Subject: Screw-on FC adapter for our OTDR

Hello,

We make hand-held optical time-domain reflectometers. The test port has a fixed, polished 2.5 mm ferrule, and technicians need to connect FC patch cords to it. We want a screw-on FC port adapter that they can take off in the field to clean the ferrule. We expect to sell 3,000 a year and would like a works cost below €15.

Our port is fixed. From its flat end face inwards:
- outside thread M10 x 0.5 with a 0.3 mm lead chamfer
- bore 7.5 H8, 2.5 mm deep
- in that bore's floor, a 4.5 mm bore reaching 6.5 mm from the end face
- beside it, a keyway 1.25 mm wide, 2 mm deep from the floor, reaching 2.9 mm from the axis, its two edges along the 4.5 mm bore chamfered 0.4 mm
- ferrule on the axis, its tip 0.6 mm proud of the end face

The cord side follows IEC 61754-13: M8 x 0.75 thread, 6.1 mm bore with its floor 3.7 mm deep, wide-key slot 2.15 to 2.20 mm, ferrules meeting 7.4 mm behind the mouth. The plug leaves 4.5 mm for whatever surrounds its ferrule.

Fitting and removal must need no tools and leave no loose pieces. The polished faces must never turn against each other. Offered at the wrong angle, the adapter must not screw on, even when pushed with 40 N. Some testers, and the cords for them, have angled ferrules, so the FC slot must line up with our keyway within 2 degrees.

Users tighten to about 0.5 N m; a hard twist of 1.5 N m must do no harm. Cords get pulled with 80 N and knocked sideways with 40 N at the mouth. Our dust cover leaves 22 mm across.

Loss should stay below 0.5 dB over 500 matings, from -5 to 50 °C.

Regards,
Product management, field test instruments

---

**What the port and the plug already fix**

I measure from the seat, the plane that meets the port's end face. The instrument's ferrule ends 0.6 mm behind it, so the ferrules must meet there. The FC mouth is then 0.6 + 7.4 = 8.0 mm behind the seat and the receptacle's floor 4.3 mm behind.

Loads:
- Clamping, with friction 0.2: 500 N mm / (0.2 x (5.6 + 4.4) + 0.08) mm = 240 N. The hard twist gives 720 N, or 1,390 N at friction 0.1.
- Knock: 40 N x 8 mm = 320 N mm at the seat. The clamp resists with 240 N x 4.65 mm = 1,116 N mm, or 744 N mm while the cord is pulled with 80 N. The adapter stays seated.

**Holding on without turning the fibre**

| Choice | Options | Decision |
|---|---|---|
| Fastening | Threaded body; loose nut; captive nut | A threaded body rubs the polished faces and cannot be keyed. A loose nut gets lost. Captive nut. |
| Nose that enters the port | One piece with the body; pressed in from the front; dropped in from the cord side | One piece saves a keyway, but a spoilt key scraps the costliest piece. A front press needs a jig to set the angle. Dropped in, with its key in a keyway. |
| Alignment sleeve | Split bronze; split zirconia | Bronze wears and sheds metal onto polished faces over 500 matings. Zirconia. |
| Nut's rear stop | 0.8 mm or 0.5 mm wire ring | 0.8 mm is overstressed going over the FC thread. 0.5 mm. |
| Nut diameter | 22 mm; 19 mm | 22 mm takes 34 % more bar section. At 19 mm, 0.5 N m needs only a 26 N finger couple. 19 mm. |

**A key that also guards the thread**

The nose's key is 1.2 mm wide, reaches 2.85 mm from the axis and stands 1.7 mm ahead of the body's collar. The collar is 2.4 mm long, 0.1 mm short of the port bore's floor. A key off its keyway therefore holds the body off by 1.6 mm.

The nut's face can reach 1.7 mm ahead of the seat, so in that case it passes the port's end by only 0.1 mm. Its own 0.2 mm thread chamfer covers that, and at nominal sizes the thread cannot catch.

Drawn back, the nut still stands 0.5 mm ahead of the seat. Its chamfer and the port's 0.3 mm chamfer just take that up, so at nominal sizes the body is seated by hand before the thread starts. With tolerances the nut may have to draw it home the last tenth, but the key is in its keyway by then. The 1.2 mm of travel is 2.4 turns.

The price is a short thread: 1.4 mm including the chamfer. With 1 mm engaged and half of that as metal, the shear area is π x 9.46 x 0.5 = 15 mm², or 48 MPa at 720 N and 93 MPa at 1,390 N; brass yields in shear at about 180 MPa.

The same key lines the FC slot up with the port. With 0.025 mm of play a side in the body's keyway, and limits to match, the slot could stand (0.050 + 0.035 + 0.027)/2.8 + 0.012/3.3 rad = 2.5° off, over the 2° allowed. So the play is 0.015 mm a side, the key's flanks are held to 0.005 mm, the keyway's to 0.010 mm and the collar's diameter to 0.009 mm. The key's flanks still enter at every limit, but its crown and roots have only 0.025 mm of gap under general tolerances, and need limits of their own before release. A key without play would have to be pressed in, and the hand could no longer feel whether it has found its keyway.

**Clamping metal to metal**

The nut's lip presses the 0.8 mm flange against the port's end face. The flange is 9.3 mm across, so it passes the nut thread's 9.46 mm crests. The lip is 1.2 mm thick. At 720 N it bends to 6 x 720 x 0.72 / (π x 10.2 x 1.2²) = 67 MPa, and at 1,390 N to 130 MPa, far below brass's yield of about 310 MPa.

Behind the lip, a 0.5 mm wire ring sits half sunk in a groove of the barrel. A 45 degree chamfer on the lip pushes the wire inwards when the nut is pulled, so the user can draw the adapter off by its nut. Spreading the ring over the 8 mm barrel bends it to about 193,000 x 0.25 x (1/4 - 1/4.25) = 710 MPa, if the bend is even. A cone that covers the thread bends it further and less evenly, so fitted rings must be checked for set. A 0.8 mm wire sunk by half would reach 1,750 MPa, above the wire's yield of about 1,500 MPa.

**Letting the sleeve find its own axis**

The sleeve is a stock part, 3.2 mm outside and 11.4 mm long. Clamped, it would take on the errors of the metal parts, so it floats in two 3.4 mm bores, with 0.2 mm on diameter and 0.2 mm at each end. The two tubes stand foot to foot in the body. Their 2.8 mm mouths clear the ferrule by 0.3 mm on diameter and keep the sleeve in.

The nose slips in from the cord side until its foot meets the collar's 1.2 mm front wall. The sleeve holder is pressed in after it and shuts everything in; its foot is the receptacle's floor. The fit is 0.009 to 0.030 mm tight on 6 mm. I estimate 120 N of grip at the loosest, to be tested.

**Making 3,000 a year**

The fits are in hundredths of a millimetre, so cast or moulded pieces would still need machining, and 3,000 a year does not repay their tools. Everything brass is turned from free-cutting bar.

| Piece | Material | Process | What the process asks |
|---|---|---|---|
| Body | Brass C360, nickel plated | Turned, slot milled, keyway broached | All bores in one chucking; keyway cut in line with the slot |
| Nose | Brass C360, nickel plated | Turned with a full ring, milled away but for the key | 3 mm foot for the collet; R0.5 key roots |
| Sleeve holder | Brass C360, nickel plated | Turned in two chuckings | Lead-in for pressing |
| Coupling nut | Brass C360, nickel plated | Turned and knurled; rear recess in a second chucking | Relief behind the thread |
| Snap ring | Stainless 301 spring wire | Coiled, tumbled, passivated | Open gap |
| Split sleeve | Zirconia | Bought | Never pressed or clamped |

Sizes hold after 5 µm of nickel on each face. The ring is stainless because no oil may come near the ferrules.

**Closing it up in order**

1. Stand the body on its collar, over a hole, drop in the nose and push. It goes home only with its key in the keyway.
2. Drop in the sleeve.
3. Press in the holder. Its funnel takes the sleeve before the fit tightens. Check that the sleeve floats.
4. Slide the nut over the barrel, thread first.
5. Hold the nut forward, and spread the ring over a cone and into its groove.
6. Measure the loss. Both threads are gauged before assembly, on the loose pieces.

**Check against the brief**

| Target | Verdict |
|---|---|
| Port and FC interfaces | Met: collar 7.49 mm, nose 4.4 mm and 6.1 mm deep; sleeve holder 4.4 mm in the plug's 4.5 mm; FC slot 2.175 mm, floor and optical plane as given |
| 22 mm across | Met: 19 mm |
| No tools, no loose pieces | Met: captive nut |
| Faces do not turn | Not fully met: the body is keyed before the thread starts, but the play in the keyways and round the collar lets the faces turn up to (0.040 + 0.020 + 0.021)/2.8 rad = 1.7° either way |
| No screwing on at a wrong angle | Met at nominal sizes: 0.1 mm overlap, and the chamfers take up 0.5 mm. Tolerances on the lengths can add 0.2 mm; the tilt in the port's bores must still be worked out |
| 40 N push at a wrong angle | To be tested; 120 N grip estimated |
| Slot within 2° of keyway | Met only if the port's keyway is at most 0.01 mm over its 1.25 mm, and to be tested: the play in the body's and the port's keyways is 0.015 + 0.025 = 0.040 mm; the adapter's tolerances can add 2 x 0.005 + 0.010 = 0.020 mm, and the collar's play in the port's bore up to (0.010 + 0.009 + 0.022)/2 = 0.021 mm to one side. With the FC slot's own tolerance that is (0.040 + 0.020 + 0.021)/2.8 + 0.012/3.3 rad = 1.9° in all |
| 0.5 and 1.5 N m | Lip and thread hold by the sums above. The key takes any difference in friction between lip and seat, on about 0.2 mm of flank height. If the seat has half the lip's friction, that is 720 x (0.2 x 4.4 - 0.1 x 4.2)/2.7 = 120 N, or about 380 MPa, over the brass's yield. Both frictions must be measured; if they can differ so far, the lip needs a dry coating that brings its friction down to the seat's, as a harder nose would not spare the keyways. Then to be tested |
| 80 N pull | Met: 9 MPa on the 9 mm² left at the slotted thread |
| 40 N knock | Met: about 10 MPa in the barrel at the receptacle's floor; the clamp holds the adapter on its seat |
| 0.5 dB, 500 matings | To be tested; rests on the bought sleeve |
| -5 to 50 °C | To be tested. The pressed pieces are the same brass, and the sleeve's float far exceeds the 0.004 mm of differential growth |
| €15 | Not costed. Served by bar turning, free-cutting brass, a stock sleeve and the 19 mm nut |

Still open: at its tightest, the press fit brings the holder's foot to about the brass's yield and the body close to it, by estimate. Brass under such tension can crack in traces of ammonia. Tight pairs must be tested for that, and the fit's limits narrowed if they crack.

Trade-offs I accept:
- The sleeve cannot be changed, so the whole adapter is the spare part.
- The FC slot is milled through the finished thread, which must be gauged afterwards.
- The key's round roots rely on the port's chamfered keyway, whose chamfers leave the key only about 0.2 mm of flank height to bear on. Whether that is enough stays open, as above.

The play in the keyways and round the collar lets the polished faces turn by up to 1.7° either way. Can you accept that, and what are the limits on your keyway's width? Above 1.26 mm, the FC slot can miss its 2 degrees.

design.py (build123d, millimetres) builds the pieces and their assembly, and ends with product, the parts list, where each made piece names the folder of its shop programs. Its other words: bodies: what moves as one, the first standing still; joins: how the copies of a body hold; joints: a tree, each at 0 in the pose drawn; flexible: thin and springy; stops: copies that meet at the end of a range; order: each copy with the way it comes from, and how far; show: about six seconds of the product at work; stands: false if it is held, hung or bolted down; mounted: what a wall, door or bench holds; part_of: the larger machine; yearly: how many are made in a year; spec: the ratings, loads, sizes and flows of such a product; aside: pushed off its place meanwhile; tools: tool points with their payload; tolerances: datums, sizes and fits that matter, by piece.

FILE: design.py
"""Screw-on FC port adapter for an OTDR. Each piece lies along z, with +z toward the instrument, but for the sleeve holder, whose +z is toward the FC plug."""
from math import degrees, radians, sqrt, tan

from build123d import *


EDGE = 0.1  # broken edges
NICKEL = 0.005  # on each brass face; all sizes are those after plating

# Zirconia split sleeve for 2.5 mm ferrules; they meet at its middle, the optical plane
SLEEVE_BORE, SLEEVE_D = 2.5, 3.2  # as a ferrule spreads it; free, the bore is a few microns less
SLEEVE_L = 11.4  # stock length
SLIT_W, SLIT_ANGLE = 0.4, 40
SLEEVE_FLOAT = 0.2  # at each end

# Body; the flange's front is its seat on the instrument's port, to that maker's own sizes
PORT_BORE, COLLAR_L = 7.5, 2.4
COLLAR_D = PORT_BORE - 0.01  # slips into the port's H8 bore
FLANGE_D = 9.3
FLANGE_T = 0.8
WALL_T = 1.2  # the collar's front wall, which stops the nose and has its keyway
NOSE_GAP = 0.05  # the seam round the nose's root
KEY_PLAY, KEY_GAP = 0.015, 0.025  # in the keyway: at each flank of the key, and round the rest of it
SOCKET_D = 5.9  # takes the nose from the FC side
REAMED_D, REAMED_LEAD, REAMED_RUN = 6, 0.2, 0.5  # takes the sleeve holder after it, and runs on past its foot

# Nose and sleeve holder: two lipped tubes that stand foot to foot in the body
TUBE_D, MOUTH_D = 4.4, 2.8
TIP_CHAMFER, MOUTH_CHAMFER = 0.3, 0.25
NOSE_OUT, NOSE_LIP = 3.7, 0.8
KEY_W, KEY_L, KEY_D = 1.2, 1.7, 5.7  # enters the keyway of the instrument's port
KEY_ROOT = 0.5  # the cutter's radius
TUBE_BORE, BORE_CHAMFER, HOLDER_LIP = 3.4, 0.3, 0.5
NOSE_FOOT_D, NOSE_FOOT_L = SOCKET_D - 0.02, 3  # slips in
HOLDER_FOOT_D = REAMED_D + 0.03  # pressed in
FUNNEL_D, FUNNEL_L = 4.7, 1.5  # leads the holder over the sleeve, and lets its foot give when pressed
DRILL_POINT = 118  # the funnel's cone
LEAD_D, LEAD_L = KEY_D, 0.3  # lead-in of either foot
TIP = COLLAR_L + NOSE_OUT  # from the seat
BUTT = NOSE_FOOT_L + WALL_T - COLLAR_L  # the feet meet so far behind the seat
PLANE = SLEEVE_L / 2 + SLEEVE_FLOAT + NOSE_LIP - TIP  # the optical plane lies so far behind the seat

FC_THREAD, FC_PITCH, FC_THREAD_L = 8, 0.75, 4.6  # M8 x 0.75, with its run-out
FC_MOUTH, FC_FLOOR, FC_BORE = 7.4, 3.7, 6.1  # the sleeve holder's foot is the floor
FC_SLOT_W, FC_SLOT_L = 2.175, 3  # 2.15 to 2.20, for the plug's wide key
FC_CHAMFER = 0.5
BARREL_END, BARREL_FLOOR = PLANE + FC_MOUTH, PLANE + FC_FLOOR

# Coupling nut
NUT_D, NUT_W, NUT_CHAMFER = 19, 6, 0.6
NUT_THREAD, NUT_PITCH, THREAD_CHAMFER = 10, 0.5, 0.2  # M10 x 0.5 of the instrument's port
NUT_AHEAD = 1.2
NUT_BACK = 0.5  # drawn back, it lets the body seat before the thread catches
NUT_REACH = KEY_L  # on the flange, it misses the thread unless the key is in its keyway
RELIEF_D, RELIEF_W = 10.2, 1.1
LIP_D, LIP_T = 8.04, 1.2
HOOP = 0.7  # chamfer behind the lip, which holds the snap ring down in its groove
RECESS_D = 11  # clears the snap ring and the FC plug's nut
LIP_DEPTH = NUT_REACH + FLANGE_T
KNURL_TEETH, KNURL_ANGLE, KNURL_DEPTH = 64, 30, 0.1  # diamond knurl, pitch 0.8

# Snap ring, in stainless wire since no oil may come near the ferrules, and thin enough to pass the FC thread without a set
WIRE, RING_GAP, GROOVE_W = 0.5, 30, 0.6  # the gap in degrees
GROOVE_D = FC_THREAD - WIRE
RING_BEHIND = WIRE / sqrt(2) - (LIP_D - FC_THREAD) / 2 - HOOP  # from the lip's back, when the wire lies in its chamfer
RING_Z = NUT_BACK - LIP_DEPTH - LIP_T - RING_BEHIND
GROOVE_Z = RING_Z - WIRE / 2 + GROOVE_W  # the groove's front wall; the ring lies on the other

# Limits (under, over) of the plated diameters; the programs cut to their middle, less the nickel
REAMED_FIT, HOLDER_FIT = (0, 0.012), (-0.009, 0)  # H7 and h6: 0.009 to 0.030 tight; the collar is held to h6 too
SHAFT_FIT, BORE_FIT = (-0.022, 0), (0, 0.022)
WIDE_SHAFT_FIT, WIDE_BORE_FIT = (-0.058, 0), (0, 0.058)  # h10 and H10: flange, groove and FC bore

NOSE_L = TIP + BUTT
HOLDER_L, HOLDER_FOOT_L = PLANE + SLEEVE_L / 2 + SLEEVE_FLOAT + HOLDER_LIP - BUTT, BARREL_FLOOR - BUTT
KEY_TURN = 20


def section(*points):
    """Half a section through the axis, from (diameter, z) corners."""
    Polygon(*[(d / 2, z) for d, z in points], align=None)


def make_nut():
    """Origin: the middle of its front face."""
    with BuildPart() as nut:
        Cylinder(NUT_D / 2, NUT_W, align=(Align.CENTER, Align.CENTER, Align.MAX))
        chamfer(nut.edges().filter_by(GeomType.CIRCLE), NUT_CHAMFER)
        with BuildSketch(Plane.XZ):  # thread, relief, lip and rear recess
            section((0, 0), (NUT_THREAD + 2 * THREAD_CHAMFER, 0), (NUT_THREAD, -THREAD_CHAMFER),
                    (NUT_THREAD, RELIEF_W - LIP_DEPTH), (RELIEF_D, RELIEF_W - LIP_DEPTH), (RELIEF_D, -LIP_DEPTH),
                    (LIP_D + 2 * EDGE, -LIP_DEPTH), (LIP_D, -LIP_DEPTH - EDGE),
                    (LIP_D, HOOP - LIP_DEPTH - LIP_T), (LIP_D + 2 * HOOP, -LIP_DEPTH - LIP_T), (RECESS_D, -LIP_DEPTH - LIP_T),
                    (RECESS_D, THREAD_CHAMFER - NUT_W), (RECESS_D + 2 * THREAD_CHAMFER, -NUT_W), (0, -NUT_W))
        revolve(axis=Axis.Z, mode=Mode.SUBTRACT)
        with BuildSketch(mode=Mode.PRIVATE) as vee:  # one groove of the knurl
            with Locations((NUT_D / 2 + KNURL_DEPTH, 0)):
                Triangle(a=4 * KNURL_DEPTH, B=45, C=45, align=(Align.CENTER, Align.MIN), rotation=90)
        twist = degrees(NUT_W * tan(radians(KNURL_ANGLE)) / (NUT_D / 2))
        for hand in (1, -1):
            groove = Solid.extrude_linear_with_rotation(vee.face(), (0, 0, 0), (0, 0, -NUT_W), hand * twist)
            with PolarLocations(0, KNURL_TEETH):
                add(groove, mode=Mode.SUBTRACT)
    return nut.part


def key_outline(play=0, gap=0):
    """The nose's section through its key, grown by play at the key's flanks and by gap elsewhere."""
    with BuildSketch() as outline:
        Circle(KEY_D / 2 + gap)
        Rectangle(KEY_W + 2 * play, KEY_D, align=(Align.CENTER, Align.MAX), mode=Mode.INTERSECT)
        Circle(TUBE_D / 2 + gap)
        fillet(outline.vertices().group_by(Axis.Y)[1], KEY_ROOT - gap)
    return outline.sketch


def make_body():
    """Origin: the middle of its seat."""
    with BuildPart() as body:
        with BuildSketch(Plane.XZ):
            section((TUBE_D + 2 * NOSE_GAP, COLLAR_L - WALL_T), (TUBE_D + 2 * NOSE_GAP, COLLAR_L),
                    (COLLAR_D - 2 * EDGE, COLLAR_L), (COLLAR_D, COLLAR_L - EDGE), (COLLAR_D, 0),
                    (FLANGE_D, 0), (FLANGE_D, -FLANGE_T), (FC_THREAD, -FLANGE_T),
                    (FC_THREAD, FC_CHAMFER - BARREL_END), (FC_THREAD - 2 * FC_CHAMFER, -BARREL_END),
                    (FC_BORE + 2 * EDGE, -BARREL_END), (FC_BORE, EDGE - BARREL_END),
                    (FC_BORE, -BARREL_FLOOR), (REAMED_D, REAMED_LEAD - BARREL_FLOOR), (REAMED_D, REAMED_RUN - BUTT),
                    (SOCKET_D, REAMED_RUN - BUTT), (SOCKET_D, COLLAR_L - WALL_T))
            with Locations((GROOVE_D / 2, GROOVE_Z)):  # snap ring groove
                Rectangle(WIRE, GROOVE_W, align=(Align.MIN, Align.MAX), mode=Mode.SUBTRACT)
        revolve(axis=Axis.Z)
        with Locations((0, 0, -BARREL_END)):  # FC key slot
            Box(FC_SLOT_W, FC_THREAD, FC_SLOT_L, align=(Align.CENTER, Align.MAX, Align.MIN), mode=Mode.SUBTRACT)
        with BuildSketch(Plane.XY.offset(COLLAR_L)):  # keyway, which keeps the nose's key in line with that slot
            add(key_outline(KEY_PLAY, KEY_GAP))
        extrude(amount=-WALL_T, mode=Mode.SUBTRACT)
    return body.part


def tube(length, lip, *foot):
    """A sleeve tube: the foot's end at z = 0, the lipped mouth at z = length; foot gives the corners of its outline."""
    with BuildPart() as part:
        with BuildSketch(Plane.XZ):
            section(*foot, (TUBE_D, length - TIP_CHAMFER), (TUBE_D - 2 * TIP_CHAMFER, length),
                    (MOUTH_D + 2 * MOUTH_CHAMFER, length), (MOUTH_D, length - MOUTH_CHAMFER),
                    (MOUTH_D, length - lip), (TUBE_BORE, length - lip))
        revolve(axis=Axis.Z)
    return part.part


def make_nose():
    with BuildPart() as nose:
        add(tube(NOSE_L, NOSE_LIP, (TUBE_BORE, BORE_CHAMFER), (TUBE_BORE + 2 * BORE_CHAMFER, 0), (LEAD_D, 0),
                 (NOSE_FOOT_D, LEAD_L), (NOSE_FOOT_D, NOSE_FOOT_L - LEAD_L), (LEAD_D, NOSE_FOOT_L), (TUBE_D, NOSE_FOOT_L)))
        with BuildSketch(Plane.XY.offset(NOSE_FOOT_L)):  # the key, through the collar's wall and on into the port
            add(key_outline())
            Circle(TUBE_BORE / 2, mode=Mode.SUBTRACT)
        extrude(amount=WALL_T + KEY_L)
    return nose.part


def make_sleeve_holder():
    cone = (FUNNEL_D - TUBE_BORE) / 2 / tan(radians(DRILL_POINT / 2))
    return tube(HOLDER_L, HOLDER_LIP, (TUBE_BORE, FUNNEL_L + cone), (FUNNEL_D, FUNNEL_L), (FUNNEL_D, 0),
                (LEAD_D, 0), (HOLDER_FOOT_D, LEAD_L), (HOLDER_FOOT_D, HOLDER_FOOT_L), (TUBE_D, HOLDER_FOOT_L))


def make_split_sleeve():
    with BuildPart() as sleeve:
        Cylinder(SLEEVE_D / 2, SLEEVE_L)
        Hole(SLEEVE_BORE / 2)
        chamfer(sleeve.edges().filter_by(GeomType.CIRCLE).sort_by(SortBy.RADIUS)[:2], EDGE)
        Box(SLEEVE_D, SLIT_W, SLEEVE_L, align=(Align.MIN, Align.CENTER, Align.CENTER), mode=Mode.SUBTRACT)
    return sleeve.part


def make_snap_ring():
    with BuildPart() as ring:
        Torus(FC_THREAD / 2, WIRE / 2, major_angle=360 - RING_GAP)
    return ring.part


if __name__ == "__main__":
    seat = Location((0, 0, NUT_D / 2), (90, 0, -KEY_TURN))
    assembly = Compound(children=[
        seat * make_body(),  # Body-1
        seat * Pos(0, 0, -BUTT) * make_nose(),  # Nose-1
        seat * Pos(0, 0, -BUTT) * Rot(180, 0, 0) * make_sleeve_holder(),  # Sleeve holder-1
        seat * Pos(0, 0, -PLANE) * Rot(0, 0, SLIT_ANGLE) * make_split_sleeve(),  # Split sleeve-1
        seat * Pos(0, 0, NUT_AHEAD) * make_nut(),  # Coupling nut-1
        seat * Pos(0, 0, RING_Z) * make_snap_ring(),  # Snap ring-1
    ])

FRONT, BACK = [0, -1, 0], [0, 1, 0]
RUN_BACK, RUN_ON = NUT_BACK - NUT_AHEAD, NUT_REACH - NUT_AHEAD
PLATED = {"material": "brass C360", "finish": "nickel"}
product = {
    "name": "Screw-on FC port adapter for an OTDR",
    "yearly": 3000,
    "part_of": "OTDR fibre tester",
    "stands": False,
    "mounted": ["Body-1"],
    "pieces": {  # both threads are cut slack for the nickel, and gauged as M8 x 0.75-6g and M10 x 0.5-6H once plated
        "Body": {"folder": "body", **PLATED, "threads": [
            {"male": True, "d": FC_THREAD, "pitch": FC_PITCH, "from": [0, 0, -BARREL_END], "to": [0, 0, FC_THREAD_L - BARREL_END]}]},
        "Nose": {"folder": "nose", **PLATED},
        "Sleeve holder": {"folder": "sleeve_holder", **PLATED},
        "Coupling nut": {"folder": "coupling_nut", **PLATED, "threads": [
            {"male": False, "d": NUT_THREAD, "pitch": NUT_PITCH, "from": [0, 0, 0], "to": [0, 0, RELIEF_W - LIP_DEPTH]}]},
        "Split sleeve": {"bought": "zirconia split alignment sleeve 2.5 x 3.2 x 11.4", "material": "zirconia ceramic",
                         "finish": "white ceramic", "grams": 0.2},
        "Snap ring": {"folder": "snap_ring", "material": "stainless spring steel 301", "finish": "stainless steel", "flexible": True},
    },
    "bodies": {"body": ["Body-1"], "nut": ["Coupling nut-1"]},
    # The nose is keyed in the collar's wall, and shut in between that wall and the sleeve holder
    "joins": [["Sleeve holder-1", "Body-1", "press"], ["Snap ring-1", "Body-1", "snap"]],
    # Off the port the nut spins and slides freely. On it, it runs as a screw on the port's thread, whose friction
    # keeps it tight; the port belongs to the instrument and is left out
    "joints": [{"name": "nut", "type": "turn-slide", "on": "body", "moves": "nut", "at": [0, 0, NUT_D / 2], "axis": FRONT,
                "range": {"slide": [RUN_BACK, RUN_ON]}}],
    "stops": [{"joint": "nut.slide", "at": RUN_BACK, "between": ["Coupling nut-1", "Snap ring-1"]},
              {"joint": "nut.slide", "at": RUN_ON, "between": ["Coupling nut-1", "Body-1"]}],
    "order": [{"put": ["Body-1"]},
              {"put": ["Nose-1"], "from": BACK, "travel": 16},
              {"put": ["Split sleeve-1"], "from": BACK, "travel": 16},
              {"put": ["Sleeve holder-1"], "from": BACK, "travel": 8},
              {"put": ["Coupling nut-1"], "from": BACK, "travel": 11},
              # the ring is spread over a cone that covers the FC thread
              {"put": ["Snap ring-1"], "from": BACK, "travel": 7, "aside": {"Coupling nut-1": [0, -RUN_ON, 0]}}],
    "show": [{"move": {"nut.slide": RUN_BACK}, "seconds": 1},
             {"move": {"nut.slide": RUN_ON, "nut.turn": 360 * (RUN_ON - RUN_BACK) / NUT_PITCH}, "seconds": 3},
             {"move": {"nut.slide": 0, "nut.turn": -360 * RUN_BACK / NUT_PITCH}, "seconds": 2}],
    "tolerances": {  # gauged after plating
        "Body": {"general": "ISO 2768-fH", "features": [
            {"at": [REAMED_D / 2, 0, -BUTT], "size": REAMED_FIT},
            {"at": [SOCKET_D / 2, 0, 0], "size": BORE_FIT},
            {"at": [TUBE_D / 2 + NOSE_GAP, 0, COLLAR_L - WALL_T / 2], "size": "JS9"},
            {"at": [COLLAR_D / 2, 0, COLLAR_L / 2], "size": HOLDER_FIT},
            {"at": [FLANGE_D / 2, 0, -FLANGE_T / 2], "size": WIDE_SHAFT_FIT},
            {"at": [FC_THREAD / 2, 0, -FLANGE_T - LIP_T / 2], "size": SHAFT_FIT},
            {"at": [GROOVE_D / 2, 0, RING_Z], "size": WIDE_SHAFT_FIT},
            {"at": [FC_BORE / 2, 0, -BARREL_FLOOR - 1], "size": WIDE_BORE_FIT},
            {"at": [0, KEY_D / 2 - 0.2, COLLAR_L - WALL_T], "place": 0.03},
            *[{"at": [side * FC_SLOT_W / 2, -FC_BORE / 2 - 0.2, 1 - BARREL_END], "place": 0.012} for side in (1, -1)],
            *[{"at": [side * (KEY_W / 2 + KEY_PLAY), 0.2 - KEY_D / 2, COLLAR_L - WALL_T / 2], "place": 0.01} for side in (1, -1)]]},
        "Nose": {"general": "ISO 2768-fH", "features": [
            {"at": [NOSE_FOOT_D / 2, 0, NOSE_FOOT_L / 2], "size": SHAFT_FIT},
            {"at": [TUBE_D / 2, 0, NOSE_FOOT_L + WALL_T], "size": "js9"},
            {"at": [0, KEY_D / 2 - 0.2, NOSE_FOOT_L], "place": 0.03},
            *[{"at": [side * KEY_W / 2, 0.2 - KEY_D / 2, NOSE_FOOT_L + WALL_T], "place": 0.005} for side in (1, -1)]]},
        "Sleeve holder": {"general": "ISO 2768-fH", "features": [
            {"at": [HOLDER_FOOT_D / 2, 0, HOLDER_FOOT_L / 2], "size": HOLDER_FIT},
            {"at": [0, KEY_D / 2 - 0.2, HOLDER_FOOT_L], "place": 0.03}]},
        "Coupling nut": {"general": "ISO 2768-fH", "features": [{"at": [LIP_D / 2, 0, -LIP_DEPTH - 2 * EDGE], "size": BORE_FIT}]},
    },
    "spec": {"size": [NUT_D, TIP + BARREL_END, NUT_D], "grams": 13,
             "mates": [["Body-1", "M8x0.75"], ["Coupling nut-1", "M10x0.5"]],
             "celsius": [-10, 60],
             "loads": [{"on": "Coupling nut-1", "newtons": 250, "way": FRONT},  # clamp force at 0.5 N m
                       {"on": "Body-1", "newtons": 100, "way": BACK, "at": [0, BARREL_END, NUT_D / 2 + FC_THREAD / 2]},  # pull on the cord
                       {"on": "Body-1", "newtons": 50, "way": [1, 0, 0], "at": [-FC_THREAD / 2, BARREL_END, NUT_D / 2]},  # knock on the plug
                       {"on": "Nose-1", "newtons": 6, "way": FRONT},  # friction of a ferrule in the sleeve
                       {"on": "Nose-1", "newtons": 50, "way": BACK},  # pushed at the port with the key off its keyway
                       {"on": "Sleeve holder-1", "newtons": 6, "way": BACK}],
             "swap": {"pull": BACK, "grip": "Coupling nut-1", "release": "nut", "tools": False, "undo": ["Coupling nut-1"]}},
}
